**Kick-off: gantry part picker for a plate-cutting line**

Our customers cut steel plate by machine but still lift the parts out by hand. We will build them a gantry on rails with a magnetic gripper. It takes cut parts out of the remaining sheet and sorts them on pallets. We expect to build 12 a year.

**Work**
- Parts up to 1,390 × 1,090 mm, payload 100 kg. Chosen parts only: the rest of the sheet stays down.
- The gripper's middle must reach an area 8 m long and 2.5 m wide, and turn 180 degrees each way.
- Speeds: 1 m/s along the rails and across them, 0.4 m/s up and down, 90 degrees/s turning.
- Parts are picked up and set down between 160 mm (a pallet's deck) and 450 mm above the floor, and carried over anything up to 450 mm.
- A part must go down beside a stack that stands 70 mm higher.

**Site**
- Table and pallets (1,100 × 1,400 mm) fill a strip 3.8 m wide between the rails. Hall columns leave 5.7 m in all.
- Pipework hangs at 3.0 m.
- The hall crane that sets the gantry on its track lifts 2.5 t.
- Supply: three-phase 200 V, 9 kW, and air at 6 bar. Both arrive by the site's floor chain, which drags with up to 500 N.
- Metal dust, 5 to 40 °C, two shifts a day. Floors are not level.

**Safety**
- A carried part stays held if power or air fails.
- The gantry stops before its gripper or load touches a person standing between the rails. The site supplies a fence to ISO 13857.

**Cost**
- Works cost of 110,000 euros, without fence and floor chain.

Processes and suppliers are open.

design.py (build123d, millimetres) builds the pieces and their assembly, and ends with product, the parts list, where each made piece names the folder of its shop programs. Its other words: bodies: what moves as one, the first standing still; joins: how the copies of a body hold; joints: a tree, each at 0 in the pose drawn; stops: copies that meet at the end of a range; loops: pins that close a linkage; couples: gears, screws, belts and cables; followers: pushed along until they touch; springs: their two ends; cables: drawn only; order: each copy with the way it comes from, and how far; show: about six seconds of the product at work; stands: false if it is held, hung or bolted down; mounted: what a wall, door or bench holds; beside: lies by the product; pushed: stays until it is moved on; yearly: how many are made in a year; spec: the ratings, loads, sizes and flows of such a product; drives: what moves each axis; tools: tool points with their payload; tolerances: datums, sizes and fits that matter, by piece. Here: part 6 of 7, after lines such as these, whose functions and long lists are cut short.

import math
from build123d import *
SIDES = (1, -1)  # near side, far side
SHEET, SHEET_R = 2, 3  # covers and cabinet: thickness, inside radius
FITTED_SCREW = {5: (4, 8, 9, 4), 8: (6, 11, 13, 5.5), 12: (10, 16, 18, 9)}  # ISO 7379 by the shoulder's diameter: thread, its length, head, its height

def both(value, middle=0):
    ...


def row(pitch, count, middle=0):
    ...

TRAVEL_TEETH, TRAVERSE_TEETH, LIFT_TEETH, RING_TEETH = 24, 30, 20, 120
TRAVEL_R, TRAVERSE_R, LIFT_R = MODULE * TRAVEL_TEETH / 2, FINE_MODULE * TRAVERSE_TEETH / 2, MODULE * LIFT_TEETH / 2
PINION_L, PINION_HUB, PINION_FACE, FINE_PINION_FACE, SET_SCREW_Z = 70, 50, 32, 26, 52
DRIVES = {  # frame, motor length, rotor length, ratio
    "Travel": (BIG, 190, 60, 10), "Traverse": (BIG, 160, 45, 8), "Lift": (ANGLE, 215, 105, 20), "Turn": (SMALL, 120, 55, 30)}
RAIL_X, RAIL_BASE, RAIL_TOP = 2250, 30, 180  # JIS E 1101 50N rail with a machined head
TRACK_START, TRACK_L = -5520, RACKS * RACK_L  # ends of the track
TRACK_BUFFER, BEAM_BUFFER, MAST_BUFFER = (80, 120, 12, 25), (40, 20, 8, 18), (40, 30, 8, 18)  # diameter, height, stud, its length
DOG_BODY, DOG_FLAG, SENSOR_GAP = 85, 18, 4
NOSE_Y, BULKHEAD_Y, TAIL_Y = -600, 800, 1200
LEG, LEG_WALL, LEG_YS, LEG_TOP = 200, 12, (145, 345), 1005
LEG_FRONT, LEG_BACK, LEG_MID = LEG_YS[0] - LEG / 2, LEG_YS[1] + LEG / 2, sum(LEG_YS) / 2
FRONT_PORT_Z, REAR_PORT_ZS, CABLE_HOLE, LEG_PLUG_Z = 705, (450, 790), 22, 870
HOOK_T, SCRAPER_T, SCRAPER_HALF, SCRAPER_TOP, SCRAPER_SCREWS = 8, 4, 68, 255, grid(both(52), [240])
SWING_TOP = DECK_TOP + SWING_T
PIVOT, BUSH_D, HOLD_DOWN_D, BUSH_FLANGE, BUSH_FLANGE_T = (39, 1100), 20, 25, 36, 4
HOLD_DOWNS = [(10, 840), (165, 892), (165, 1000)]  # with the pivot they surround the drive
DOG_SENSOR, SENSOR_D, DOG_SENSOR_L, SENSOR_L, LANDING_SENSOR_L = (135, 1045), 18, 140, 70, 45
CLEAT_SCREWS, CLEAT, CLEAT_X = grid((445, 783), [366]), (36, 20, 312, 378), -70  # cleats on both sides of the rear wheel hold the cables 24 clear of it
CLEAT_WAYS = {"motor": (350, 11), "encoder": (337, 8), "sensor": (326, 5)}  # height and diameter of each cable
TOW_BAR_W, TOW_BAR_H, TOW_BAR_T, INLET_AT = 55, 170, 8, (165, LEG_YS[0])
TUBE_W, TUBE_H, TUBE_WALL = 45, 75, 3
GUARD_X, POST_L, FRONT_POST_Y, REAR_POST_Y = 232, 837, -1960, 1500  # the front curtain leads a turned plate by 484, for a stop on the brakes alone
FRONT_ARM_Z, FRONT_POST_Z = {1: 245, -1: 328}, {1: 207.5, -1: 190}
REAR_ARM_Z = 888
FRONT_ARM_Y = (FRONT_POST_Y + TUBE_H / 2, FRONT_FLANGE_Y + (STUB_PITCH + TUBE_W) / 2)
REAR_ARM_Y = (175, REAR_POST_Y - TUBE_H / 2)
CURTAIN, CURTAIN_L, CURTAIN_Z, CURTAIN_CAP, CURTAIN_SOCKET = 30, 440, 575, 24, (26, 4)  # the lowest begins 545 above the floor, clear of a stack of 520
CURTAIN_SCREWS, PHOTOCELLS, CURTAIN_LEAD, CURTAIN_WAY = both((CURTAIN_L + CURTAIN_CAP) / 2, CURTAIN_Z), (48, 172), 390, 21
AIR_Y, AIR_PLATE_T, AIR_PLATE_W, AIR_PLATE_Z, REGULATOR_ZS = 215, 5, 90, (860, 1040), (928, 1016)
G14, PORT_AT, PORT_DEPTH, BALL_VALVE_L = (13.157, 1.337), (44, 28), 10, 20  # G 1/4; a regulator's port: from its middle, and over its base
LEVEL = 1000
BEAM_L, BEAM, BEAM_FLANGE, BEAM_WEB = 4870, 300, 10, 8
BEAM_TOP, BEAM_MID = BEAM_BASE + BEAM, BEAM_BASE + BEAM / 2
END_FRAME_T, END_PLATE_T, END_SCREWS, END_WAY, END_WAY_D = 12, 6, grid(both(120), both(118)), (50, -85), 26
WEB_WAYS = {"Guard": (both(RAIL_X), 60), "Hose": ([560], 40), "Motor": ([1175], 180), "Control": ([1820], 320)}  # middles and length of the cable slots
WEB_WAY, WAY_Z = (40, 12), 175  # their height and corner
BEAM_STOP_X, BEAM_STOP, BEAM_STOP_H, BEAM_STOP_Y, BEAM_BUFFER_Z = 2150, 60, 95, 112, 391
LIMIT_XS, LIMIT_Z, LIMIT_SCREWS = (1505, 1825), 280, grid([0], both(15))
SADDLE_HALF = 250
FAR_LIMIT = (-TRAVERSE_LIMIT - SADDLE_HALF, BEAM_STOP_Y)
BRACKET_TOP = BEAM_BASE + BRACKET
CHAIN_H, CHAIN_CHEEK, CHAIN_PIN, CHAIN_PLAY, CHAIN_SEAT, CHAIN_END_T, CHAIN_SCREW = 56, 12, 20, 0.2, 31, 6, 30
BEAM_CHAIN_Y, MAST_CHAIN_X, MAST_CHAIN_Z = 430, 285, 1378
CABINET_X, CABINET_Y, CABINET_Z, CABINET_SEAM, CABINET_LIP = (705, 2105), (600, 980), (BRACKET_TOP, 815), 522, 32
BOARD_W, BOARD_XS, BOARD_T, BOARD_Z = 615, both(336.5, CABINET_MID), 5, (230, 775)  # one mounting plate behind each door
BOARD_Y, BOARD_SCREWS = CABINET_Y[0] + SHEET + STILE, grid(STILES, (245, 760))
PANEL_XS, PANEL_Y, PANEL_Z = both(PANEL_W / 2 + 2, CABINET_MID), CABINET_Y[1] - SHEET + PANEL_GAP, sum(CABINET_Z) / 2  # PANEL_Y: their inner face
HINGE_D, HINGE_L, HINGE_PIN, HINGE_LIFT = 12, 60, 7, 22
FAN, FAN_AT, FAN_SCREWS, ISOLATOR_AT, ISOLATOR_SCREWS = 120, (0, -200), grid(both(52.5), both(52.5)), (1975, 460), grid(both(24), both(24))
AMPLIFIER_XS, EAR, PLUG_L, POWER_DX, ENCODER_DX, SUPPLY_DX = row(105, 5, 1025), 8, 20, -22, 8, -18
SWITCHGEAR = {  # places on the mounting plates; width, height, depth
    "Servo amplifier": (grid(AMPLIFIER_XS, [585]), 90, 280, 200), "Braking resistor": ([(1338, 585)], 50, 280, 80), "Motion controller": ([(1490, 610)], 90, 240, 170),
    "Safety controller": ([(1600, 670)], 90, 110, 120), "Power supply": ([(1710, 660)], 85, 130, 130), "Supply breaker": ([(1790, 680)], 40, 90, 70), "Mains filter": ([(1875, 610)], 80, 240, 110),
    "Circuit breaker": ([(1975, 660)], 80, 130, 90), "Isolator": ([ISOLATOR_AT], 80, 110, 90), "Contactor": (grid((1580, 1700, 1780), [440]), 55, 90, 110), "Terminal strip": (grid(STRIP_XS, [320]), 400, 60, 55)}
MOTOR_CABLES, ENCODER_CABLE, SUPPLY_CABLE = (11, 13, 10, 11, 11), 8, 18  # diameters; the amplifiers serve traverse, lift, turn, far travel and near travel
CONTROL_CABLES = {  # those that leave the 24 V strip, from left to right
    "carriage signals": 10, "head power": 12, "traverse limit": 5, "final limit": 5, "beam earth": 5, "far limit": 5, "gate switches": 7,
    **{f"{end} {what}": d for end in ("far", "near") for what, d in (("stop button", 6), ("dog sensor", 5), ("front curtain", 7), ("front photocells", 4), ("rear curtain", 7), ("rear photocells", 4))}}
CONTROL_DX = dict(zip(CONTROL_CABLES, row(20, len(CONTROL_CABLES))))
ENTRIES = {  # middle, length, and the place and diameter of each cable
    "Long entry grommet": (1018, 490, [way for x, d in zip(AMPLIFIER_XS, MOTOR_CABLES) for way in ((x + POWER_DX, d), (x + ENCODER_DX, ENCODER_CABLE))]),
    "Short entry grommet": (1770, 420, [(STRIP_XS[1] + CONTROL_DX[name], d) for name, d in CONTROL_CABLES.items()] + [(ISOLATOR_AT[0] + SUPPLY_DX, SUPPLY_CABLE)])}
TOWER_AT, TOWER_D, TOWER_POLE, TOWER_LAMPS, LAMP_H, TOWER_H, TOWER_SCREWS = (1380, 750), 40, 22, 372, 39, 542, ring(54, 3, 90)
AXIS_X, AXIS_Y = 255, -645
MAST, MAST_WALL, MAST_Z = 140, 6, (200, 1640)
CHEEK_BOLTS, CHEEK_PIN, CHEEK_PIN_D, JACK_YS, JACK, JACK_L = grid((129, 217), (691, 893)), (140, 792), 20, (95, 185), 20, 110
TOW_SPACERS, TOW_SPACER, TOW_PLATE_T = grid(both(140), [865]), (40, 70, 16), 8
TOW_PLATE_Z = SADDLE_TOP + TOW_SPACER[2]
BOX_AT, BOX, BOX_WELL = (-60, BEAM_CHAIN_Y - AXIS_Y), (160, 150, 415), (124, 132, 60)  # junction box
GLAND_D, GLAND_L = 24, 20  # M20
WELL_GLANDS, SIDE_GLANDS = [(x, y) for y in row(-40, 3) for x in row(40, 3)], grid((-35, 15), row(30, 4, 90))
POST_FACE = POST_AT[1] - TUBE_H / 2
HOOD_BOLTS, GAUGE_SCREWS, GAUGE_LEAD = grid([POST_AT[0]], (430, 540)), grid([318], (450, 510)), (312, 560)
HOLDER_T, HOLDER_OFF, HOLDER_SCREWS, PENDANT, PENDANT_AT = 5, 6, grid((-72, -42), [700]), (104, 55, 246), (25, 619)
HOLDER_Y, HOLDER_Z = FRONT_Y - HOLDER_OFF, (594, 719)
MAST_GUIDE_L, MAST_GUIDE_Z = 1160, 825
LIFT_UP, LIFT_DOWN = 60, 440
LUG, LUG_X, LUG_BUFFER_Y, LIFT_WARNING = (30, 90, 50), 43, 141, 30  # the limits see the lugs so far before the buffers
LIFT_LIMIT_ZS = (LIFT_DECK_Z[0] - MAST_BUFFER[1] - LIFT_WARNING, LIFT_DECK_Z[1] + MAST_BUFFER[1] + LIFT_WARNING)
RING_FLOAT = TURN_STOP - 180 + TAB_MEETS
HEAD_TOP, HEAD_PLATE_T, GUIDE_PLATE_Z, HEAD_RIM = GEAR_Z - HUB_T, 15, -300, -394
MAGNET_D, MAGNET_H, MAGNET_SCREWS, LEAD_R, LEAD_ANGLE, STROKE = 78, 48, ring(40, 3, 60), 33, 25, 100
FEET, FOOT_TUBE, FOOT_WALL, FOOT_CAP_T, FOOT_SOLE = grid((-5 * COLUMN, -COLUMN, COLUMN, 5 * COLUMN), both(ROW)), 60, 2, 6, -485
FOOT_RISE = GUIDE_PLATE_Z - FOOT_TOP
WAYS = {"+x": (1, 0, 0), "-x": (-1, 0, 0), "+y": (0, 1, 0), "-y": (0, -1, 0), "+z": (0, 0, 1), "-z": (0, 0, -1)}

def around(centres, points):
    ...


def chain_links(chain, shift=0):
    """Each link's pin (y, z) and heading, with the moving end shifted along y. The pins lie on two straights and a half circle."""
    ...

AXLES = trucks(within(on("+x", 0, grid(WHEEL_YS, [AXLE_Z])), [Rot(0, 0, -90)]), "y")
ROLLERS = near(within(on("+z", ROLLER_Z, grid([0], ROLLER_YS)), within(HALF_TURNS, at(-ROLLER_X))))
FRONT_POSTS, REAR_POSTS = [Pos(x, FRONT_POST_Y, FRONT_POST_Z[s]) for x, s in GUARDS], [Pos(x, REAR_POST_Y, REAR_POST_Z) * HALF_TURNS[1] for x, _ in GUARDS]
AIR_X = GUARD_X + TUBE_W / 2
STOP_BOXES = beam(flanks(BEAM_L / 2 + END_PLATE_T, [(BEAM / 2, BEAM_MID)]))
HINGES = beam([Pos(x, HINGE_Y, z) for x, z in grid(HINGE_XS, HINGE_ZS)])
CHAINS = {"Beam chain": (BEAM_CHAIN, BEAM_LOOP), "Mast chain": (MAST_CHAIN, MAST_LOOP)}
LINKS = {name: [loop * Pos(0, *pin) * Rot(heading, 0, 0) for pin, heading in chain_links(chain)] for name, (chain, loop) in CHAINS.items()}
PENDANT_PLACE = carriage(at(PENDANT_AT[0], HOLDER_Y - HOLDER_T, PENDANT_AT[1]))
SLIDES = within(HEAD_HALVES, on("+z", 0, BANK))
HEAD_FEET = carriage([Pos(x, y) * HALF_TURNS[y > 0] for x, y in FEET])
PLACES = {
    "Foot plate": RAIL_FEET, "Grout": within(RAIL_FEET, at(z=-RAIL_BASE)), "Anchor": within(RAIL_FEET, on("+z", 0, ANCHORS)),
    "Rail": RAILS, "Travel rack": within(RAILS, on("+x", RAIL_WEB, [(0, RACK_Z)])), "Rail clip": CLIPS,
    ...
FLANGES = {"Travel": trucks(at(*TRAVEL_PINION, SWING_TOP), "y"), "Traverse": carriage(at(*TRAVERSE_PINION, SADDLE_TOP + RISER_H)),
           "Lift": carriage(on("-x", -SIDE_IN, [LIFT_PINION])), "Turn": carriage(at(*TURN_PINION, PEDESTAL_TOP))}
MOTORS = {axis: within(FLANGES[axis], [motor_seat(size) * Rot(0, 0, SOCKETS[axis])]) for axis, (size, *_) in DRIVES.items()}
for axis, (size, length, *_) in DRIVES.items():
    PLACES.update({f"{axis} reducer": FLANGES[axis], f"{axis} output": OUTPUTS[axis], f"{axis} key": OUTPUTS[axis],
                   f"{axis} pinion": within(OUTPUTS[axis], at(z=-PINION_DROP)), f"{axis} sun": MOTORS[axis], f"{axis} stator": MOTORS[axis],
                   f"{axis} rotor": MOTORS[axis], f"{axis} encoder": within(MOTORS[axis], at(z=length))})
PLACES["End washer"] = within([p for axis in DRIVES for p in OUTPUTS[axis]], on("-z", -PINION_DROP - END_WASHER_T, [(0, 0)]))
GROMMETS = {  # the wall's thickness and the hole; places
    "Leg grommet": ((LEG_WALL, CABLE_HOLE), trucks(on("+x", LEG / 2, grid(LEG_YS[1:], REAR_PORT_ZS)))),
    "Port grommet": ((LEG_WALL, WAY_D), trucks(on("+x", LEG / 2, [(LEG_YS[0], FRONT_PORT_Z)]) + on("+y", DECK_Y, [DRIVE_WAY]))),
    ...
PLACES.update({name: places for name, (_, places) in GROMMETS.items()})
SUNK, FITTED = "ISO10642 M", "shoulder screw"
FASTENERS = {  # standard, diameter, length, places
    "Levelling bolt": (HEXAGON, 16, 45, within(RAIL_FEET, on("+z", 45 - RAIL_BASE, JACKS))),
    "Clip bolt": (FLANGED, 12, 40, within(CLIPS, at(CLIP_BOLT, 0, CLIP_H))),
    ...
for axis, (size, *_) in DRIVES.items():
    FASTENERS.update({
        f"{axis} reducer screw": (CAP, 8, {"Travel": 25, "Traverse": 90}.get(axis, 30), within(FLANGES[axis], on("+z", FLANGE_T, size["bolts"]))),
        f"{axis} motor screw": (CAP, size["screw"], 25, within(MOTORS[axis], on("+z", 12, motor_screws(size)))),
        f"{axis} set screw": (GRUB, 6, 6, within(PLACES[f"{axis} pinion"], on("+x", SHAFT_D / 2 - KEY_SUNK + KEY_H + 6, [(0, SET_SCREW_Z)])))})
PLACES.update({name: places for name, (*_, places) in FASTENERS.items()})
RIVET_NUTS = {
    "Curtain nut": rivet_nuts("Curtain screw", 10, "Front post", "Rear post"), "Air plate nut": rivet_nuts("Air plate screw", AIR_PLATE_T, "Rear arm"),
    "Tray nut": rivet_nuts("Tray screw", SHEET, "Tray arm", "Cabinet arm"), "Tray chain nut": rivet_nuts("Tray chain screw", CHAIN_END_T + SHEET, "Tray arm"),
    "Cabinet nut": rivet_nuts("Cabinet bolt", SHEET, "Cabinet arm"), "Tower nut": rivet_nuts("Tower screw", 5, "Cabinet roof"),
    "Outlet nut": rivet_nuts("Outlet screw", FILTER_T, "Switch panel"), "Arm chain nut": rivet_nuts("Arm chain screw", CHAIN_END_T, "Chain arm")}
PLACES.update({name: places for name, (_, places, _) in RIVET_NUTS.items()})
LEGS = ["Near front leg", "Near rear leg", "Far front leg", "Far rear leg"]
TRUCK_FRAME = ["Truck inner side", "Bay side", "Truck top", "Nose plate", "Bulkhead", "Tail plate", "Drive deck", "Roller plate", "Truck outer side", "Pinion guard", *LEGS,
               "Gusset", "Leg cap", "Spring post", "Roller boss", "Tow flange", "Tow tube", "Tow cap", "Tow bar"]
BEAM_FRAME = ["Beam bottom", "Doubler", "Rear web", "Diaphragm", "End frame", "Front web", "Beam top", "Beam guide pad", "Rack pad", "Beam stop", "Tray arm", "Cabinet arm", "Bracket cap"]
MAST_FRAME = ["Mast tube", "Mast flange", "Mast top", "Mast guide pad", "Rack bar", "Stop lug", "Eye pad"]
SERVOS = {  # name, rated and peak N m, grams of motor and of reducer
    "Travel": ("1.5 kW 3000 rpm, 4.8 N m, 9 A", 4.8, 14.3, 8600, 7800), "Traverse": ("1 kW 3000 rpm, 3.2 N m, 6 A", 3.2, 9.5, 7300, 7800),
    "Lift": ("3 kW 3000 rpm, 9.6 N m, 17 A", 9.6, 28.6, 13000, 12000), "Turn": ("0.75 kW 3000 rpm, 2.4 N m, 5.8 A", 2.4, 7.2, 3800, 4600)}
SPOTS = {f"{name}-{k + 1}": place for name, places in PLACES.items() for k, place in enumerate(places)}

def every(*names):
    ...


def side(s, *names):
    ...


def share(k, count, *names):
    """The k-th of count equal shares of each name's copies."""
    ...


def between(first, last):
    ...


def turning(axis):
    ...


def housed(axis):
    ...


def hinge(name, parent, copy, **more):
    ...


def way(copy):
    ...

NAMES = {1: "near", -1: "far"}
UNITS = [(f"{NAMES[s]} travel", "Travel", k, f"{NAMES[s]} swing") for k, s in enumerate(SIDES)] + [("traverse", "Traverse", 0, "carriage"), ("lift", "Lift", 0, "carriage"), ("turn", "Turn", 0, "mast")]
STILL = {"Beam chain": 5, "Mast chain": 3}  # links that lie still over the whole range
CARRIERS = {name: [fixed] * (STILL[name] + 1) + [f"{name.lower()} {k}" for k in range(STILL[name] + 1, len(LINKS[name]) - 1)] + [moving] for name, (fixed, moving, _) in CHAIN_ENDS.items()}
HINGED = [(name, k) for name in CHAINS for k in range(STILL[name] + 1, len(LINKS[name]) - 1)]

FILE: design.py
MOVING = {
    **{CARRIERS[name][k]: [f"{name} link-{k}"] for name, k in HINGED},
    **{f"{NAMES[s]} swing": side(s, "Swing plate", "Spring seat", "Mesh bolt", "Mesh nut", *housed("Travel")) for s in SIDES},
    **{f"wheel {k + 1}": share(k, len(AXLES), "Wheel", "Bearing outer ring") for k in range(len(AXLES))},
    **{f"roller {k + 1}": share(k, len(ROLLERS), "Roller ring") for k in range(len(ROLLERS))},
    **{f"{unit} pinion": share(k, len(FLANGES[axis]), *turning(axis)) + share(n, len(UNITS), "End washer", "End screw") for n, (unit, axis, k, _) in enumerate(UNITS)},
    **{f"{unit} rotor": share(k, len(FLANGES[axis]), f"{axis} rotor", f"{axis} sun") for unit, axis, k, _ in UNITS},
    **{f"magnet {k + 1}": share(k, len(SLIDES), "Piston rod", "Jam nut", "Magnet hanger", "Cushion", "Magnet", "Magnet screw", "Guide rod") for k in range(len(SLIDES))},
    **{f"foot {k + 1}": share(k, len(FEET), "Foot tube", "Foot cap", "Foot head", "Landing sensor", "Foot grommet", "Foot screw") for k in range(len(FEET))},
    "stop ring": every("Stop ring"), "pendant": every("Pendant", "Keypad", "Button collar", "Pendant button", "Pendant screw")}


def rest(copies):
    """Those of the copies that no body has yet."""
    taken = {copy for body in MOVING.values() for copy in body}
    return [copy for copy in copies if copy not in taken]


MOVING["head"] = rest(every(*between("Slew inner ring", "Bus node"), *between("Hub screw", "Valve screw"), "Plate grommet"))
MOVING["mast"] = every(*between("Mast tube", "Slew outer ring"), *between("Mast guide screw", "Slew screw"), *housed("Turn"), "Mast chain moving end", "Mast grommet", "Arm chain nut")
MOVING["mast"] += share(2, 3, "Distributor screw", "Sensor nut") + share(1, 2, "Grease nipple")
MOVING["carriage"] = rest(every("Hood grommet", "Beam chain moving end", "Mast chain fixed end", "Mast chain link", *between("Beam block", "Distance sensor"), *between("Beam block screw", "Sensor screw"), *housed("Traverse"), *housed("Lift"), "Distributor screw"))
MOVING["bridge"] = rest(every(*between("Truck inner side", "Red lamp"), *between("Axle cap screw", "Tower screw"), *GROMMETS, *RIVET_NUTS))
BODIES = {"track": rest(SPOTS), **MOVING}

END_ROOM = TRACK_BUFFER[1] + SCRAPER_T + HOOK_T
TRAVEL_RANGE = [TRACK_START + END_ROOM - NOSE_Y, TRACK_START + TRACK_L - END_ROOM - TAIL_Y]

TRAVERSE_RANGE = list(both(BEAM_STOP_X - BEAM_BUFFER[1] - SADDLE_HALF, -AXIS_X))  # from buffer to buffer; the limits stop a lowered head short of the trucks
SWING_ANGLE = math.degrees(((HOLD_DOWN_D - BUSH_D) / 2 - 0.05) / math.dist(PIVOT, HOLD_DOWNS[0]))


def chain_angles(name, shift=0):
    headings = [heading for _, heading in chain_links(CHAINS[name][0], shift)]
    return [0] + [b - a for a, b in zip(headings, headings[1:])]


def chain_pin(name, k):
    return {"at": list(LINKS[name][k].position), "axis": list(LINKS[name][k].x_axis.direction)}


AT_REST = {name: chain_angles(name) for name in CHAINS}
JOINTS = [
    {"name": "travel", "type": "slide", "on": "track", "moves": "bridge", "at": [RAIL_X, LEG_MID, RAIL_TOP], "axis": [0, 1, 0], "range": TRAVEL_RANGE},
    {"name": "traverse", "type": "slide", "on": "bridge", "moves": "carriage", "at": [AXIS_X, 0, LEVEL + BEAM_MID], "axis": [1, 0, 0], "range": TRAVERSE_RANGE},
    {"name": "lift", "type": "slide", "on": "carriage", "moves": "mast", "at": [AXIS_X, AXIS_Y, LEVEL + CHEEK_PIN[1]], "axis": [0, 0, 1], "range": [-LIFT_DOWN, LIFT_UP]},
    {**hinge("turn", "mast", "Slew inner ring-1", range=[-180, 180]), "moves": "head"},
    hinge("stop ring", "head", "Stop ring-1", range=list(both(RING_FLOAT))),
    {"name": "pendant", "type": "slide", "on": "carriage", "moves": "pendant", "at": list(PENDANT_PLACE[0].position), "axis": [0, 0, 1], "range": [0, 40], "loose": True},
    *[{"name": f"foot {k + 1}", "type": "slide", "on": "head", "moves": f"foot {k + 1}", "at": list((place * Pos(0, 0, GUIDE_PLATE_Z)).position), "axis": [0, 0, 1], "range": [0, FOOT_RISE], "holds_by": "load"}
      for k, place in enumerate(HEAD_FEET)],
    *[{"name": f"{NAMES[s]} swing", "type": "hinge", "on": "bridge", "moves": f"{NAMES[s]} swing", "at": [s * (RAIL_X + PIVOT[0]), PIVOT[1], SWING_TOP], "axis": [0, 0, s], "range": [0, SWING_ANGLE]} for s in SIDES],
    *[hinge(f"wheel {k + 1}", "bridge", copy) for k, copy in enumerate(every("Wheel"))],
    *[hinge(f"roller {k + 1}", "bridge", copy) for k, copy in enumerate(every("Roller ring"))],
    *[hinge(f"{unit} {what}", parent, f"{axis} {what}-{k + 1}") for unit, axis, k, parent in UNITS for what in ("pinion", "rotor")],
    *[{"name": f"magnet {k + 1}", "type": "slide", "on": "head", "moves": f"magnet {k + 1}", "at": list(SPOTS[copy].position), "axis": [0, 0, -1], "range": [0, STROKE]} for k, copy in enumerate(every("Piston rod"))],
    *[{"name": CARRIERS[name][k], "type": "hinge", "on": CARRIERS[name][k - 1], "moves": CARRIERS[name][k], **chain_pin(name, k), "limp": True,
       "range": [-2 - AT_REST[name][k], 180 / CHAINS[name][0]["bend"] + 1 - AT_REST[name][k]]} for name, k in HINGED]]


def per_mm(radius):
    return math.degrees(1 / radius)


def closest(copy, *names):
    return min(every(*names), key=lambda other: (SPOTS[other].position - SPOTS[copy].position).length)


COUPLES = [
    *[{"follows": f"{NAMES[s]} travel pinion", "drive": "travel", "ratio": s * per_mm(TRAVEL_R), "between": [copy, closest(copy, "Travel rack")]} for s, copy in zip(SIDES, every("Travel pinion"))],
    {"follows": "traverse pinion", "drive": "traverse", "ratio": per_mm(TRAVERSE_R), "between": ["Traverse pinion-1", closest("Traverse pinion-1", "Traverse rack")]},
    {"follows": "lift pinion", "drive": "lift", "ratio": per_mm(LIFT_R), "between": ["Lift pinion-1", "Lift rack-1"]},
    {"follows": "turn pinion", "drive": "turn", "ratio": -RING_TEETH / TRAVEL_TEETH, "between": ["Turn pinion-1", "Ring gear-1"]},
    *[{"follows": f"{unit} rotor", "drive": f"{unit} pinion", "ratio": DRIVES[axis][3], "between": [f"{axis} sun-{k + 1}", f"{axis} output-{k + 1}"], "unit": True} for unit, axis, k, _ in UNITS],
    *[{"follows": f"wheel {k + 1}", "drive": "travel", "between": [copy, closest(copy, "Rail")], "friction": True} for k, copy in enumerate(every("Wheel"))]]


def servo(joint, axis, gain, speed, motors=1):
    """Ratings at the joint: the motor's torque through reducer and pinion, at 90 % efficiency."""
    rated, peak = (round(0.9 * motors * torque * DRIVES[axis][3] * gain, -1) for torque in SERVOS[axis][1:3])
    return {"joint": joint, "by": [f"{axis} stator-1", f"{axis} rotor-1"], "rated": rated, "peak": peak, "speed": speed, "brake": True}


def joined(how, *pairs):
    """Each copy of the first name to the closest copy of the second."""
    return [[copy, closest(copy, other), how] for name, other in pairs for copy in every(name)]


def welded_to(other, *names):
    return joined("weld", *((name, other) for name in names))


JOINS = [
    *welded_to("Truck inner side", "Truck top", "Nose plate", "Bulkhead", "Bay side", "Roller plate"), *welded_to("Bay side", "Bulkhead", "Tail plate", "Drive deck"),
    *[[boss, closest(boss, "Roller plate", "Drive deck"), "weld"] for boss in every("Roller boss")], *welded_to("Drive lid", "Near drive hood", "Far drive hood"), *welded_to("Limit dog", "Dog cam"),
    *welded_to("Truck outer side", "Truck top", "Nose plate", "Bulkhead", "Roller plate"), *welded_to("Truck top", *LEGS, "Gusset", "Nose plate", "Bulkhead"),
    *welded_to("Drive deck", "Bulkhead", "Tail plate", "Pinion guard", "Spring post"), *welded_to("Leg cap", *LEGS),
    *[[copy, *side(s, *LEGS[::2]), "weld"] for s in SIDES for copy in side(s, "Gusset")],
    *welded_to("Tow tube", "Tow flange", "Tow cap", "Tow bar"), *welded_to("Swing plate", "Spring seat"),
    *[join for end in ("Front", "Rear") for other in ("flange", "arm") for join in welded_to(f"{end} {other}", f"{end} stub")],
    *[[copy, f"{end} {other}-{k + 1}", "weld"] for k in range(2) for j, end in enumerate(("Front", "Rear")) for other, name in (("post", "Post cap"), ("post", "Post sole"), ("arm", "Arm cap")) for copy in share(2 * k + j, 4, name)],
    *welded_to("Front arm", "Front post"), *welded_to("Rear arm", "Rear post", "Arm stay"),
    *welded_to("Beam bottom", "Front web", "Rear web", "Diaphragm", "End frame", "Doubler"), *welded_to("Beam top", "Front web", "Rear web", "End frame", "Rack pad", "Beam stop"),
    *welded_to("Rear web", "Diaphragm", "End frame", "Tray arm", "Cabinet arm"), *welded_to("Front web", "End frame"),
    *[[cap, arm, "weld"] for cap, arm in zip(every("Bracket cap"), every("Tray arm", "Cabinet arm"))],
    *[[pad, wall, "weld"] for k, wall in enumerate(every("Front web", "Beam top")) for pad in share(k, 2, "Beam guide pad")],
    *welded_to("Cabinet base", "Cabinet roof", "Cabinet end", "Stile", "Mullion"), *welded_to("Cabinet roof", "Cabinet end", "Stile", "Mullion"),
    *welded_to("Cabinet end", "Door post"), *welded_to("Door post", "Frame hinge"),
    *[[copy, closest(copy, "Fan panel", "Switch panel"), how] for name, how in (("Door hinge", "weld"), ("Door seal", "glue")) for copy in every(name)],
    *welded_to("Carriage side", "Side rib"), *welded_to("Lift plate", "Lift rib"), *welded_to("Lift deck", "Sensor tab"), *welded_to("Rotary plate", "Turn block"),
    *welded_to("Cheek", "Cheek rib", "Jack block"), *welded_to("Lift cover", "Lift cover front"), *welded_to("Chain post", "Outrigger", "Chain post cap"), *welded_to("Hood", "Hood plate", "Hood side"),
    *welded_to("Mast tube", *MAST_FRAME[1:]), *welded_to("Chain arm", "Arm root", "Chain arm cap"), *welded_to("Neck", "Neck flange", "Rotary plate"), *welded_to("Foot tube", "Foot cap", "Foot head"),
    *joined("press", ("Bearing outer ring", "Wheel"), ("Bearing inner ring", "Axle"), ("Leg dowel", "Leg cap"), ("Cheek pin", "Carriage side"), ("Mast dowel", "Neck flange"), ("Lift rack dowel", "Rack bar")),
    *joined("press", ("Deck dowel", "Carriage side"), ("Ring pin", "Ring gear"), ("Slide bush", "Guide plate")), *joined("glue", ("Cushion", "Magnet"), ("Grout", "Foot plate")),
    *joined("press", ("Regulator knob", "Regulator"), ("Gauge", "Regulator knob"), ("Valve handle", "Ball valve")),  # knob and handle come on their units, where they turn and lock
    *[[stud, sheet, "weld"] for stud, sheet in zip(every("Earth stud"), ("Fan panel-1", "Switch panel-1", "Cabinet end-2", "Rear web-1"))],
    *[[nut, closest(nut, *walls), "crimp"] for name, (*_, walls) in RIVET_NUTS.items() for nut in every(name)],
    *[[*every(f"{name} fixed end", f"{name} link")[k:k + 2], "linked"] for name in CHAINS for k in range(STILL[name])],  # these links hinge too, but never leave their straight
    *joined("rests", ("Whole part", "Pallet"), ("Half part", "Pallet"), ("Quarter part", "Pallet"))]


# ======== Order of assembly

def put(copies, direction, travel):
    """One step; a name stands for all of its copies."""
    copies = every(copies) if isinstance(copies, str) else copies
    return [{"put": copies, "from": list(WAYS.get(direction, direction)), "travel": travel}] if copies else []


def singly(copies, direction, travel):
    return [step for copy in (every(copies) if isinstance(copies, str) else copies) for step in put([copy], direction, travel)]


def axially(copies, travel, sign=1):
    """Each copy goes in along its own axis."""
    copies = every(copies) if isinstance(copies, str) else copies
    return [step for axis in dict.fromkeys(map(way, copies)) for step in put([c for c in copies if way(c) == axis], tuple(sign * v + 0 for v in axis), travel)]


def screw(*names, pick=every):
    reach = lambda standard, d, length, _: length + 2 + (FITTED_SCREW[d][1] if standard == FITTED else 0)
    return [step for name in names for step in axially(pick(name), reach(*FASTENERS[name]), -1 if name == "Leg dowel" else 1)]


def group(name, steps, direction, travel):
    return [{"group": name, "steps": steps}, *put([f"@{name}"], direction, travel)]


def servo_steps(n, reach):
    unit, axis, k, _ = UNITS[n]
    pick, end = lambda *names: share(k, len(FLANGES[axis]), *names), lambda name: share(n, len(UNITS), name)
    output, motor = SPOTS[f"{axis} output-{k + 1}"], way(f"{axis} stator-{k + 1}")
    reducer = [*put(pick(f"{axis} reducer", f"{axis} output", f"{axis} sun"), "+z", 10), *put(pick(f"{axis} key"), tuple(output.x_axis.direction), 12),
               *axially(pick(f"{axis} pinion"), PINION_L + 5, -1), *axially(end("End washer"), 10), *screw("End screw", pick=end), *screw(f"{axis} set screw", pick=pick)]
    return [*group(f"{unit} reducer", reducer, way(f"{axis} reducer-{k + 1}"), reach), *screw(f"{axis} reducer screw", pick=pick),
            *put(pick(f"{axis} stator", f"{axis} rotor", f"{axis} encoder"), motor, 60), *screw(f"{axis} motor screw", pick=pick)]


def wheel_steps(k):
    (axle, wheel), rings = share(k, 4, "Axle", "Wheel"), share(k, 4, "Bearing outer ring", "Bearing inner ring")
    steps = put([wheel], "+z", 10) + axially([axle], 130) + axially(rings, 80)
    return group(f"wheel set {k + 1}", steps, "-z", 200)


def guard_steps(k, end, s):
    own, pick = lambda name: share(k, 2, f"{end} {name}"), lambda *names: share(2 * k + (end == "Rear"), 4, *names)
    out, ahead = (s, 0, 0), way(pick("Photocell")[0])
    post = put(own("post"), "+z", 10) + axially(pick("Conduit bush"), 12)
    steps = [*put(own("flange"), out, 20), *put(own("stub"), out, 20), *put(own("arm"), out, 20), *group(f"{NAMES[s]} {end.lower()} post", post, ahead, 20), *put(side(s, "Arm stay") * (end == "Rear"), (-s, 0, 0), 10),
             *put(pick("Post sole"), "-z", 10), *put(pick("Post cap"), "+z", 10), *axially(pick("Drain plug"), 12), *axially(pick("Arm cap"), 10), *axially(pick("Photocell"), 30), *axially(side(s, "Conduit plug") * (end == "Front"), 12),
             *axially(pick("Arm grommet", "Post grommet", "Curtain nut") + side(s, "Air plate nut") * (end == "Rear"), 16),
             *put([closest(own("post")[0], "Light curtain", "Curtain receiver"), *pick("Curtain cap")], ahead, 20), *screw("Curtain screw", pick=pick)]
    aside = lambda bolt: [0, 0, 120] if end == "Front" else [0, math.copysign(200, SPOTS[bolt].position.Y - LEG_YS[1]), 0]
    return [*group(f"{NAMES[s]} {end.lower()} guard", steps, out, 100), *[{"put": [bolt], "path": [[55 * s, 0, 0], aside(bolt)]} for bolt in own("guard bolt")]]


def truck_steps(k, s):
    pick, out = lambda *names: side(s, *names), (s, 0, 0)
    steps = [step for name in TRUCK_FRAME[:9] for step in put(pick(name), out, 250)]
    steps += [*put(pick("Pinion guard", "Roller boss"), "-z", 20), *singly(pick(*LEGS), "+z", 300), *put(pick("Gusset"), "-y", 20), *put(pick("Leg cap", "Spring post"), "+z", 50),
              *[{"put": [nut], "path": [[0, 0, 12], [0, 60, 0], [0, 0, -60]]} for nut in pick("Roller nut")[:2]], *put(pick("Roller nut")[2:], "+z", 15), *put(pick("Roller stud", "Roller ring"), "-z", 45),
              *axially(pick("Leg grommet", "Port grommet", "Truck grommet", "Cap grommet"), 25), *put(pick("Cable cleat"), "-z", 190), *screw("Cleat screw", "Leg plug", pick=pick),
              *wheel_steps(2 * k), *wheel_steps(2 * k + 1), *axially(pick("Axle cap"), 70), *screw("Axle cap screw", "Axle bolt", pick=pick),
              *put(pick("Dog sensor nut"), "-z", 15), *put(pick("Dog sensor"), "-z", 35)]
    swing = put(pick("Swing plate"), "+z", 10) + put(pick("Spring seat"), "+z", 10)
    lid = put(pick("Drive lid"), "+z", 10) + put(pick(f"{NAMES[s].title()} drive hood"), "-z", 10) + put(pick("Handle"), "+z", 10) + screw("Handle screw", pick=pick)
    return [*group(f"{NAMES[s]} truck", steps, "+z", 300), *put(pick("Rail hook"), (-s, 0, 0), 60), *put(pick("Scraper"), "+z", 60), *screw("Scraper bolt", pick=pick), *axially(pick("Nose nipple"), 15),
            *group(f"{NAMES[s]} swing plate", swing, "+z", 500), *put(pick("Pivot bush"), "+z", 25), *screw("Bush screw", pick=pick),
            *put(pick("Mesh spring"), "+z", 40), *screw("Mesh bolt", pick=pick), *axially(pick("Mesh nut"), 12), *servo_steps(k, 450),
            *put(pick(f"{NAMES[s].title()} drive cover"), out, 150), *group(f"{NAMES[s]} lid", lid, "+z", 280), *screw("Drive cover screw", "Lid screw", pick=pick),
            *guard_steps(k, "Front", s), *guard_steps(k, "Rear", s)]


def distributor_steps(k, fitting):
    return axially(every("Block distributor", "Grease distributor")[k:k + 1], 20) + screw("Distributor screw", pick=lambda name: share(k, 3, name)) + axially([fitting], 15)


def lift_limit_steps(k):
    return axially([f"Sensor nut-{k + 1}"], 10) + axially([f"Lift limit sensor-{k + 1}"], SENSOR_L + 5)


def door_steps(k, name, *steps):
    """A door is fitted out on the bench, hung on its pins and swung shut."""
    door = put(name, "+y", 10) + put(share(k, 2, "Door hinge"), "+y", 20) + put([f"Earth stud-{k + 1}", f"Door seal-{k + 1}"], "-y", 20)
    swing = {"at": list(HINGES[2 * k].position), "axis": [0, 0, SIDES[k]], "angle": 60}
    return [{"group": name.lower(), "steps": door + [step for part in steps for step in part]}, {"put": [f"@{name.lower()}"], "turn": swing, "path": [[0, 0, HINGE_LIFT + 3], [0, 100, 0]]}]


def magnet_steps(k):
    pick = lambda name: share(k, len(SLIDES), name)
    return group(f"hung magnet {k + 1}", [step for name in ("Magnet", "Cushion", "Magnet hanger") for step in put(pick(name), "+z", 10)] + screw("Magnet screw", pick=pick), "-z", 80)


def foot_steps(k):
    pick = lambda name: share(k, len(FEET), name)
    steps = put(pick("Foot tube"), "+z", 10) + put(pick("Foot cap"), "-z", 10) + put(pick("Foot head"), "+z", 10) + put(pick("Landing sensor"), "-z", LANDING_SENSOR_L + 5) + axially(pick("Foot grommet"), 8)
    return group(f"feeler {k + 1}", steps, "-z", 100) + screw("Foot screw", pick=pick)


def chain_steps(name):  # the links are clipped together on the bench and laid in as a whole
    return [{"put": [copy], "in_place": "threaded"} for copy in every(f"{name} fixed end", f"{name} link", f"{name} moving end")]


def sideways(name, travel):
    """A left and a right copy, each from its own side."""
    half = len(PLACES[name]) // 2
    return put(every(name)[:half], "-x", travel) + put(every(name)[half:], "+x", travel)


TRACK_STEPS = [
    *put("Foot plate", "+z", 30), *put("Anchor", "+z", 35), *screw("Levelling bolt"), {"put": every("Grout"), "in_place": "poured"}, *put("Rail", "+z", 50),
    *axially("Travel rack", 50), *screw("Rack bolt"),
    *[step for copy in every("Rail clip") for step in put([copy], tuple(SPOTS[copy].x_axis.direction), 40)], *screw("Clip bolt"),
    *put("Track stop", "+z", 130), *screw("Track stop bolt"), *axially("Track buffer", 30), *put(side(1, "Limit dog"), "+x", 30),
    *[step for k, (dog, cam) in enumerate(zip(side(-1, "Limit dog"), every("Dog cam"))) for step in group(f"end dog {k + 1}", put([dog], "+z", 10) + put([cam], "+z", 10), "-x", 30)], *screw("Dog screw")]
TOW_STEPS = [
    *put("Tow flange", "-x", 10), *put("Tow tube", "-x", 20), *put(["Tow cap-1"], "-y", 10), *put(["Tow cap-2"], "+y", 10), *put(every("Tow bar", "Supply inlet"), "+z", 20), *screw("Inlet screw")]
BEAM_STEPS = [
    *[step for name in BEAM_FRAME[:7] for step in put(name, "+z", 320)], *[step for pad in every("Beam guide pad", "Rack pad") for step in axially([pad], 20)], *put("Beam stop", "+z", 20),
    *put(every("Tray arm", "Cabinet arm"), "+y", 20), *put(every("Bracket cap") + ["Earth stud-4"], "+y", 10), *axially(every("Tray nut", "Tray chain nut", "Cabinet nut", *(f"{name} grommet" for name in WEB_WAYS)), 20),
    *put("Far limit nut", "+z", 10), *put("Far limit sensor", "+z", 25), *axially("Beam guide", 20), *screw("Beam guide screw"), *singly("Beam block", "+x", BEAM_L / 2),
    *put("Traverse rack", "+z", 30), *screw("Traverse rack screw"), *axially("Beam buffer", 25),
    *put("Limit switch", "+y", 20), *screw("Switch screw"), *singly(every("Far tray", "Near tray"), "+z", 20), *screw("Tray screw")]
CABINET_STEPS = [
    *put("Cabinet base", "+z", 10), *put("Stile", "+y", 400), *put("Cabinet roof", "+z", 50), *sideways("Cabinet end", 20), *axially(["Earth stud-3"], 10),
    *put(every("Door post", "Mullion"), "+y", 20), *put("Frame hinge", "+y", 20), *put(every("Mounting plate", "Control plate"), "+y", 400),
    *axially(every(*ENTRIES, "Tower nut"), 12), *screw("Mounting plate screw"), *put(every(*SWITCHGEAR), "+y", 400), *screw("Switchgear screw"), *put(every("Signal tower", "Green lamp", "Amber lamp", "Red lamp"), "+z", 20), *screw("Tower screw")]
FRAME_STEPS = [
    *put("Face plate", "+z", 10), *[step for k, out in enumerate(("-x", "+x")) for step in group(f"side {k + 1}", put([f"Carriage side-{k + 1}"], out, 10) + put([f"Side rib-{k + 1}"], out, 10), "-y", 20)],
    *screw("Side screw"), *put("Tie plate", "-y", 520), *group("deck", put("Lift deck", "+z", 10) + put("Sensor tab", "-z", 10) + lift_limit_steps(0), "-y", 520), *screw("Deck screw", "Deck dowel"),
    *group("lift bracket", put("Lift plate", "+z", 10) + put("Lift rib", "+x", 10) + lift_limit_steps(1), "+z", 20), *screw("Lift plate screw", "Cheek pin"),
    *axially(["Grease nipple-1", "Grease union-1"], 15), *distributor_steps(1, "Grease union-2")]
MAST_STEPS = [
    *put("Mast tube", "+z", 10), *put("Mast flange", "-z", 20), *put("Mast top", "+z", 20), *axially(every("Mast guide pad", "Eye pad"), 20), *put(every("Rack bar", "Stop lug"), "+y", 20),
    *axially("Mast guide", 20), *screw("Mast guide screw"), *singly("Mast block", "+z", MAST_GUIDE_L),
    *put("Lift rack", "+y", 40), *screw("Lift rack screw", "Lift rack dowel"), *axially(every("Mast buffer", "Eye bolt"), 25),
    *axially("Mast grommet", 12), *put("Mast lamp", "-y", 20), *screw("Mast lamp screw"), *distributor_steps(2, "Grease nipple-3")]
ROTARY_STEPS = [
    *put("Rotary plate", "+z", 10), *put("Neck", "+z", 20), *put("Neck flange", "+z", 20), *put("Turn block", "-z", 10), *screw("Mast dowel"), *put("Pedestal", "+x", 50), *screw("Pedestal screw"),
    *put(every("Slew outer ring", "Slew inner ring"), "-z", 20), *screw("Slew screw"), *put("Bearing collar", "-z", 20), *put("Stop ring", "-z", 40),
    *group("gear", put("Ring gear", "+z", 10) + screw("Ring pin"), "-z", 40), *put("Hub", "-z", 20), *screw("Hub screw"),
    *put(["Sensor nut-3", "Grease nipple-4"], "+z", 15), *put("Home sensor", "+z", SENSOR_L),
    *servo_steps(4, 150), *put("Gear skirt", "-z", 140), *screw("Gear skirt screw"), *put("Pinion skirt", "+x", 200), *screw("Pinion skirt screw")]
MAGNET_STEPS = [
    *put("Guide plate", "+z", 10), *put(every("Slide bush", "Plate grommet"), "+z", 20), *put(every("Cylinder barrel", "Piston rod"), "+z", 70), *put("Jam nut", "-z", 30),
    *[step for k in range(len(SLIDES)) for step in magnet_steps(k)], *screw("Guide rod"), *[step for k in range(len(FEET)) for step in foot_steps(k)],
    *put("Standoff", "+z", 200), *put(every("Driver board", "Valve terminal", "Bus node"), "+z", 200), *screw("Board screw", "Valve screw")]
ORDER = [
    *TRACK_STEPS, *truck_steps(0, 1), *truck_steps(1, -1), *group("tow bracket", TOW_STEPS, "-x", 50), *screw("Tow bolt"), *put("Air plate", "+x", 20), *screw("Air plate screw"),
    *put(share(0, 2, "Regulator", "Regulator knob") + every("Gauge"), "+x", 20), *put(share(1, 2, "Regulator", "Regulator knob"), "+x", 20), *put(every("Ball valve", "Valve handle"), "+z", 15),
    *screw("Regulator screw", "Leg dowel"), *group("beam", BEAM_STEPS, "+z", 100), *screw("Leg bolt"),
    *put("Hatch", "-y", 20), *sideways("End plate", 20), *screw("Hatch screw", "End plate screw"), *axially("End grommet", 12), *axially(every("Stop box", "Stop button"), 20), *screw("Stop box screw"),
    *group("cabinet", CABINET_STEPS, "+z", 100), *screw("Cabinet bolt"),
    *door_steps(0, "Fan panel", axially(["Fan-1", "Filter-1"], 20), screw("Fan screw")),
    *door_steps(1, "Switch panel", axially(every("Isolator handle", "Outlet nut"), 30), axially(["Filter-2"], 20), screw("Isolator screw", "Outlet screw")), *screw("Panel screw"),
    *group("carriage frame", FRAME_STEPS, "-y", 100), *put("Saddle", "+y", 60), *screw("Beam block screw", "Saddle screw"), *put("Riser", "+z", 20), *servo_steps(2, 150),
    *put("Tow spacer", "+z", 20), *put("Tow plate", "+y", 100), *put("Junction box", "+z", 20), *screw("Tow plate screw", "Box screw"),
    *chain_steps("Beam chain"), *screw("Tray chain screw", "Tow chain screw"), *servo_steps(3, 150),
    *group("lift cover", put("Lift cover", "+z", 10) + put("Lift cover front", "-y", 10), "+z", 250), *screw("Lift cover screw"), *distributor_steps(0, "Grease nipple-2"),
    *group("mast", MAST_STEPS, "-y", 250), *axially("Block shim", 10),
    *[step for k, out in enumerate(("-x", "+x")) for step in group(f"cheek {k + 1}", put(share(k, 2, "Cheek"), out, 10) + put(share(k, 2, "Cheek rib", "Jack block"), out, 20), out, 60)],
    *screw("Mast block screw", "Cheek bolt"), *[{"put": [copy], "path": [[52 * v for v in way(copy)], [math.copysign(60, SPOTS[copy].position.X - AXIS_X), 0, 0]]} for copy in every("Jack screw")],
    *put("Front plate", "-y", 20), *screw("Front plate screw"),
    *put("Holder spacer", "-y", 10), *put("Pendant holder", "-y", 10), *screw("Holder screw"),
    *group("pendant", put(every("Pendant", "Keypad", "Button collar", "Pendant button"), "-y", 20) + screw("Pendant screw"), "+z", 40),
    *group("chain post", put("Outrigger", "+z", 10) + put("Chain post", "+z", 20) + put("Chain post cap", "+z", 20), "+x", 100), *screw("Outrigger bolt"),
    *group("hood", put("Hood plate", "-y", 10) + put("Hood", "-y", 20) + put("Hood side", "-x", 20) + axially("Hood grommet", 12) + put("Distance sensor", "-z", 170) + screw("Sensor screw"), "-y", 50), *put("Chain hanger", "-y", 20), *axially(every("Hood screw", "Hanger screw"), TUBE_H + 12),
    *group("chain arm", put("Arm root", "+x", 10) + put("Chain arm", "+x", 20) + put("Chain arm cap", "+x", 20) + axially("Arm chain nut", 16), "+x", 50), *screw("Arm bolt"),
    *chain_steps("Mast chain"), *screw("Hanger chain screw", "Arm chain screw"),
    *group("rotary unit", ROTARY_STEPS, "-z", 250), *screw("Mast bolt"), *group("head frame", put("Head top", "+z", 10) + put("Head post", "-z", 20) + screw("Upper post screw"), "-z", 100),
    *screw("Head screw"), *group("magnet plate", MAGNET_STEPS, "-z", 200), *screw("Lower post screw"),
    *put(["Head cover-1"], "-y", 320), *put(["Head cover-2"], "+y", 320), *screw("Head cover screw"), *put(every("Head shoulder", "Mirrored shoulder"), "+z", 20), *screw("Shoulder screw"),
    *put("Pallet", "-y", 100), *put(every("Whole part", "Half part", "Quarter part"), "+z", 20)]


# ======== Cables and hoses

def route(d, *items, bend=3.5):
    """The points of a cable that runs through corners, each bent at so many diameters. A name among them is the body that carries those after it."""
    body, corners = None, []
    for item in items:
        if isinstance(item, str):
            body = item
        else:
            corners.append((body, Vector(item)))
    ways = [(b - a).normalized() for (_, a), (_, b) in zip(corners, corners[1:])]
    points = [(*corners[0], ways[0])]
    for (body, corner), before, after in zip(corners[1:], ways, ways[1:]):
        reach = bend * d * math.tan(math.radians(before.get_angle(after)) / 2)
        points += [(body, corner - before * reach, before), (body, corner + after * reach, after)]
    points.append((*corners[-1], ways[-1]))
    return [[body, list(point), list(heading)] for k, (body, point, heading) in enumerate(points) if k == 0 or (point - points[k - 1][1]).length > 1]


def cable(d, *items, finish="black rubber", bend=3.5):
    return {"d": d, "finish": finish, "through": route(d, *items, bend=bend)}


def through_chain(name, lane, d, before, after, finish="black rubber"):
    middles = [link * Pos(lane, CHAINS[name][0]["pitch"] / 2) for link in LINKS[name]]
    inside = [[body, list(p.position), list(p.y_axis.direction)] for body, p in zip(CARRIERS[name], middles)]
    return {"d": d, "finish": finish, "through": route(d, *before, middles[0].position)[:-1] + inside + route(d, CARRIERS[name][-1], middles[-1].position, *after)[1:]}


def B(x, y, z):  # on the beam
    return x, y, z + LEVEL


def K(x, y, z):  # on carriage, mast or head
    return x + AXIS_X, y + AXIS_Y, z + LEVEL


def T(s, x, y, z):  # on a truck
    return s * (RAIL_X + x), y, z


def terminal(name, k=0, dx=0):
    """The underside of a unit's plug-in terminals in the cabinet."""
    spots, _, height, depth = SWITCHGEAR[name]
    return spots[k][0] + dx, BOARD_Y + BOARD_T + depth + PLUG_L / 2, spots[k][1] - height / 2 + 8


def leaving(name, k, dx):
    """From a unit down to the height of the cable entries."""
    x, y, z = terminal(name, k, dx)
    return "bridge", B(x, y, z), B(x, y, WAY_Z)


def from_cabinet(name, k, dx, y):
    start = leaving(name, k, dx)
    return *start, B(start[1][0], y, WAY_Z)


def facing(name, k=0, dx=0):
    """From a unit's terminals out to the wiring plane in front of all units."""
    x, y, z = terminal(name, k, dx)
    return B(x, y + PLUG_L / 2, z + 11), B(x, WIRING_Y, z + 11)


def outgoing(name, y):
    """One of the control cables: its diameter, and its way from the 24 V strip out to that y."""
    return CONTROL_CABLES[name], *from_cabinet(*LOW_STRIP, CONTROL_DX[name], y)


def link(d, a, b):
    return cable(d, "bridge", *facing(*a), *facing(*b)[::-1])


def socket(axis, k, encoder):
    size, length, *_ = DRIVES[axis]
    x, z = (min(size["frame"] / 2 - 3, 42) + 16, length + 18) if encoder else (size["frame"] / 2 + 22, length - 34)
    return (MOTORS[axis][k] * Pos(x, 0, z)).position


WIRING_Y, HOSE, GREY_SHEATH, EARTH_WIRE, NYLON = 910, "#202024 rubber", "#a9abb0 plastic", "#8fb52a plastic", "#e8e4d4 plastic"
BOX_X, BOX_Y, BOX_BASE = both(BOX[0] / 2, BOX_AT[0]), both(BOX[1] / 2, BOX_AT[1]), TOW_PLATE_Z + TOW_PLATE_T
MAINS_STRIP, LOW_STRIP, AMPLIFIERS = ("Terminal strip", 0), ("Terminal strip", 1), range(len(AMPLIFIER_XS))
CABLES = []

# 200 V: 6 mm2 from the inlet to the strip, 2.5 mm2 from its fuses to each amplifier
INLET_X, SUPPLY_Y, SUPPLY_END = INLET_AT[0] - 37, LEG_YS[0] + 9, terminal("Isolator", 0, SUPPLY_DX)
CABLES += [
    cable(SUPPLY_CABLE, "bridge", T(-1, INLET_X, SUPPLY_Y, FRONT_PORT_Z), T(-1, 10, SUPPLY_Y, FRONT_PORT_Z), T(-1, 10, SUPPLY_Y, LEVEL + WAY_Z), B(SUPPLY_END[0], SUPPLY_Y, WAY_Z), B(*SUPPLY_END[:2], WAY_Z), B(*SUPPLY_END)),
    link(14, ("Isolator", 0, 22), ("Circuit breaker", 0, 22)), link(14, ("Circuit breaker", 0, -18), ("Mains filter", 0, 22)), link(14, ("Mains filter", 0, -22), ("Contactor", 1, 10)),
    link(14, ("Contactor", 1, -6), ("Contactor", 0, 10)), link(14, ("Contactor", 0, -6), (*MAINS_STRIP, 180)), *[link(10, (*MAINS_STRIP, 80 * k - 170), ("Servo amplifier", k, -30)) for k in AMPLIFIERS],
    link(14, ("Mains filter", 0, 0), ("Supply breaker", 0, 5)), link(8, ("Supply breaker", 0, -8), ("Power supply", 0, 10))]

# Common DC link, with the braking resistor at its end
CABLES += [*[link(10, ("Servo amplifier", k, 31), ("Servo amplifier", k + 1, 19)) for k in AMPLIFIERS[:-1]], link(9, ("Servo amplifier", AMPLIFIERS[-1], 31), ("Braking resistor",))]

# 24 V: 10 mm2 to its strip; from there to the controllers, each amplifier's logic and brake output, the head's contactor, fan and tower
FAN_SPOT = PANEL_XS[0] + FAN_AT[0], PANEL_Z + FAN_AT[1]
CABLES += [
    link(14, ("Power supply", 0, -20), (*LOW_STRIP, -20)), link(7, ("Motion controller", 0, 25), (*LOW_STRIP, -110)), link(9, ("Safety controller", 0, 32), (*LOW_STRIP, -90)),
    *[link(6, (*LOW_STRIP, 10 * k - 185), ("Servo amplifier", k, 8)) for k in AMPLIFIERS], link(12, (*LOW_STRIP, 5), ("Contactor", 2, 12)), link(12, ("Contactor", 2, -2), (*LOW_STRIP, -60)),
    cable(5, "bridge", *facing(*LOW_STRIP, -130), B(780, WIRING_Y, 330), B(780, WIRING_Y, 130), B(900, WIRING_Y, 130), B(FAN_SPOT[0], WIRING_Y, FAN_SPOT[1]), B(FAN_SPOT[0], PANEL_Y - 38, FAN_SPOT[1])),  # with a loop at the hinge
    cable(6, "bridge", *facing(*LOW_STRIP, -40), B(TOWER_AT[0], WIRING_Y, 770), B(*TOWER_AT, 770), B(*TOWER_AT, CABINET_Z[1]))]

# Field bus; safety outputs to each amplifier's safe inputs and to the three contactors' coils
CABLES += [
    *[link(5, ("Servo amplifier", k, -19), ("Servo amplifier", k + 1, -10)) for k in AMPLIFIERS[:-1]], link(5, ("Servo amplifier", AMPLIFIERS[-1], -19), ("Motion controller", 0, -25)),
    *[link(6, ("Safety controller", 0, 8 * k - 34), ("Servo amplifier", k, -1)) for k in AMPLIFIERS], *[link(5, ("Safety controller", 0, 8 * k + 6), ("Contactor", k, -16)) for k in range(3)]]

# Earth leads; those of the doors hang in a loop at the hinge
EARTHS = [(stud * Pos(0, 0, 16)).position for stud in PLACES["Earth stud"]]
CABLES += [
    *[cable(5, "bridge", *facing(*strip, dx), (stud.X + 70 * s, WIRING_Y, LEVEL + 115), (stud.X, 860, LEVEL + 115), (stud.X, 860, stud.Z), stud, finish=EARTH_WIRE)
      for strip, dx, s, stud in zip((MAINS_STRIP, LOW_STRIP), (-186, 150), SIDES, EARTHS)],
    link(6, (*MAINS_STRIP, 165), (*LOW_STRIP, 120)) | {"finish": EARTH_WIRE},
    cable(5, "bridge", *facing(*LOW_STRIP, 180), (EARTHS[2].X - 60, EARTHS[2].Y, EARTHS[2].Z), EARTHS[2], finish=EARTH_WIRE),
    cable(*outgoing("beam earth", 480), (EARTHS[3].X, 380, EARTHS[3].Z), EARTHS[3], finish=EARTH_WIRE)]

# Travel motors, guards, stop buttons and limit sensors
for k, s in enumerate(SIDES):
    cleated = lambda z: (T(s, CLEAT_X, 400, z), T(s, CLEAT_X, 850, z))
    for encoder, (z, d), dx, x, y in ((False, CLEAT_WAYS["motor"], POWER_DX, -52, LEG_YS[0] - 14), (True, CLEAT_WAYS["encoder"], ENCODER_DX, -68, LEG_YS[0])):
        end = socket("Travel", k, encoder)
        CABLES.append(cable(d, *from_cabinet("Servo amplifier", 4 - k, dx, y), T(s, -10, y, LEVEL + WAY_Z), T(s, -10, y, z), *cleated(z), T(s, x, end.Y, z), T(s, x, end.Y, end.Z), f"{NAMES[s]} swing", end))
    for j, (where, arm_z, post, cap, port) in enumerate((("front", FRONT_ARM_Z[s], FRONT_POSTS[k], FRONT_ARM_Y[1], REAR_PORT_ZS[0]), ("rear", REAR_ARM_Z, REAR_POSTS[k], REAR_ARM_Y[0], REAR_PORT_ZS[1]))):
        spot, cell_back = lambda *p: (post * Pos(*p)).position, 25 - TUBE_H / 2
        for what, lane, riser, lift, inside in (("curtain", 190 + 10 * j, 12 * j - 6, 1.5, (spot(0, 0, CURTAIN_LEAD), spot(0, -TUBE_H / 2 - CURTAIN_SOCKET[1], CURTAIN_LEAD))),
                                                ("photocells", 215 + 10 * j, 30 * j - 15, -4.2, (spot(0, 14, PHOTOCELLS[1] + 4), spot(0, cell_back, PHOTOCELLS[1] + 4)))):
            z, way_z = arm_z + lift, port + lift
            outside = [T(s, 170, LEG_YS[1], way_z), T(s, 190, cap - 40, way_z + 30), T(s, GUARD_X, cap - 40, z)] if j else [T(s, 150, LEG_YS[1], way_z), T(s, 200, LEG_YS[1] - 30, way_z - 60), T(s, GUARD_X, cap + 45, z)]
            CABLES.append(cable(*outgoing(f"{NAMES[s]} {where} {what}", lane), T(s, riser, lane, LEVEL + WAY_Z), T(s, riser, 330, LEVEL + WAY_Z), T(s, riser, 330, way_z + 90), T(s, riser, LEG_YS[1], way_z),
                                *outside, T(s, GUARD_X, inside[0].Y, z), *inside, finish=GREY_SHEATH))
        CABLES.append(cable(4, "bridge", *(spot(0, y, z) for y, z in ((cell_back, PHOTOCELLS[1] - 4), (6, PHOTOCELLS[1] - 4), (6, PHOTOCELLS[0]), (cell_back, PHOTOCELLS[0])))))  # looped through to the lower one
    CABLES.append(cable(*outgoing(f"{NAMES[s]} stop button", 175), B(s * 2350, 175, WAY_Z), B(s * 2390, BEAM / 2, BEAM_MID), STOP_BOXES[k].position))
    x, y = LIMIT_XS[k], 500 + 15 * k
    CABLES.append(cable(*outgoing(("traverse limit", "final limit")[k], y), B(x, y, WAY_Z), B(x, BEAM + 13, WAY_Z + 25), B(x, BEAM + 13, LIMIT_Z - 30)))
    riser, z = 15 * (s > 0), CLEAT_WAYS["sensor"][0]
    CABLES.append(cable(*outgoing(f"{NAMES[s]} dog sensor", 124), T(s, riser, 124, LEVEL + WAY_Z), T(s, riser, 124, 680), T(s, 15, 140, 600), T(s, 15, 140, z), *cleated(z),
                        T(s, -56, DOG_SENSOR[1], 300), T(s, *DOG_SENSOR, 300), (PLACES["Dog sensor"][k] * Pos(0, 0, DOG_SENSOR_L)).position))

CABLES.append(cable(*outgoing("far limit", FAR_LIMIT[1]), B(*FAR_LIMIT, WAY_Z), PLACES["Far limit sensor"][0].position))

# Signal of the fence's gate switches, from the inlet under the supply cable
CABLES.append(cable(*outgoing("gate switches", 167), T(-1, -12, 167, LEVEL + WAY_Z), T(-1, -12, SUPPLY_Y, FRONT_PORT_Z - 13), T(-1, INLET_X, SUPPLY_Y, FRONT_PORT_Z - 13)))

# Air: inlet, regulators, ball valve, then along the beam
PORT_X, HOSE_Y, END_HOLE = AIR_X + AIR_PLATE_T + PORT_AT[1], 135, (BEAM / 2 + END_WAY[0], LEVEL + BEAM_MID + END_WAY[1])
CABLES.append(cable(12, "bridge", T(-1, INLET_X, LEG_YS[0] - 10, FRONT_PORT_Z), T(-1, 15, LEG_YS[0] - 10, FRONT_PORT_Z), T(-1, 15, LEG_YS[0] - 10, LEVEL + 130), T(1, -150, LEG_YS[0] - 10, LEVEL + 130),
                    T(1, 60, *END_HOLE), T(1, 250, *END_HOLE), T(1, 245, HOSE_Y, 990), T(1, 150, HOSE_Y, 775), T(1, 175, HOSE_Y + 20, 650), T(1, PORT_X, AIR_Y, 650), T(1, PORT_X, AIR_Y, REGULATOR_ZS[0] - PORT_AT[0]), finish=HOSE, bend=5.5))
VALVE_OUT_Z, HOSE_WAY_X = REGULATOR_ZS[1] + PORT_AT[0] + BALL_VALVE_L, WEB_WAYS["Hose"][0][0]
AIR_RETURN = ("bridge", T(1, PORT_X, AIR_Y - 26, VALVE_OUT_Z), T(1, PORT_X, HOSE_Y - 20, VALVE_OUT_Z), T(1, 225, HOSE_Y - 20, 980), T(1, 150, HOSE_Y - 15, 810), T(1, 165, LEG_YS[0], FRONT_PORT_Z),
              T(1, 10, LEG_YS[0], FRONT_PORT_Z), T(1, 10, LEG_YS[0] + 12, LEVEL + WAY_Z), B(HOSE_WAY_X, LEG_YS[0] + 12, WAY_Z))

# Beam chain: three motors, the signals and the head's power from the 24 V strip, and the air, to the junction box
SERVO_FEEDS = [(("Servo amplifier", k, dx), d) for k in range(3) for dx, d in ((POWER_DX, MOTOR_CABLES[k]), (ENCODER_DX, ENCODER_CABLE))]
FEEDS = [*SERVO_FEEDS, *(((*LOW_STRIP, CONTROL_DX[name]), CONTROL_CABLES[name]) for name in ("carriage signals", "head power")), (None, 12)]
CHAIN_Z = BRACKET_TOP + SHEET + CHAIN_SEAT
for (source, d), lane, gland in zip(FEEDS, row(-13.5, len(FEEDS)), around([BOX_AT], WELL_GLANDS)):
    y = BEAM_CHAIN_Y + lane
    start = from_cabinet(*source, y) if source else (*AIR_RETURN, B(HOSE_WAY_X, y, WAY_Z))
    CABLES.append(through_chain("Beam chain", lane, d, (*start, B(490, y, WAY_Z), B(430, y, CHAIN_Z)),
                                (K(gland[0], y - AXIS_Y, TOW_PLATE_Z - CHAIN_SEAT), K(*gland, BOX_BASE + BOX_WELL[2] - GLAND_L))))

# On the carriage
for encoder, d in ((False, 11), (True, 8)):
    near_end, far_end = socket("Traverse", 0, encoder), socket("Lift", 0, encoder)
    top = K(-110 + 30 * encoder, BOX_Y[0] + 30, BOX_BASE + BOX[2])
    CABLES += [cable(d, "carriage", (near_end.X, AXIS_Y + BOX_Y[0], near_end.Z), near_end),
               cable(d + 2 * (not encoder), "carriage", top, (*top[:2], LEVEL + 910), (far_end.X, far_end.Y + 150, LEVEL + 910), (far_end.X, far_end.Y, LEVEL + 910), far_end)]
BOX_GLANDS = [(BOX_X[1] + GLAND_L, BOX_AT[1] + y, BOX_BASE + z) for y, z in SIDE_GLANDS]
CABLES.append(cable(5, "carriage", K(GAUGE_LEAD[0], POST_FACE - 40, 528), K(GAUGE_LEAD[0], POST_FACE - 40, GAUGE_LEAD[1]), K(GAUGE_LEAD[0], 600, GAUGE_LEAD[1]), K(150, *BOX_GLANDS[-1][1:]), K(*BOX_GLANDS[-1])))
for x, z in zip(both(6), LIFT_LIMIT_ZS):
    CABLES.append(cable(5, "carriage", K(LUG_X, MAST / 2 + LUG[1] + SENSOR_GAP + SENSOR_L, z), K(LUG_X, 260, z), K(x, 320, z), K(x, 380, 830), K(x, BOX_Y[0], 830)))

# The pendant's spiral cord draws out to 4.5 m, which reaches beyond the light curtains
CORD_X, CORD_Y, SPIRAL_AT, SPIRAL_R, SPIRAL_PITCH, SPIRAL_TURNS = PENDANT_AT[0] - PENDANT[0] / 2, HOLDER_Y - 30, (-190, 250, 560), 35, 14, 20
SPIRAL = [["carriage", list(K(SPIRAL_AT[0] - SPIRAL_R * math.sin(a), SPIRAL_AT[1] + SPIRAL_PITCH * a / math.tau, SPIRAL_AT[2] + SPIRAL_R * (1 - math.cos(a)))), [-math.cos(a), SPIRAL_PITCH / math.tau / SPIRAL_R, math.sin(a)]]
          for a in (k * math.pi / 2 for k in range(1, 4 * SPIRAL_TURNS))]
SPIRAL_END = SPIRAL_AT[1] + SPIRAL_PITCH * SPIRAL_TURNS
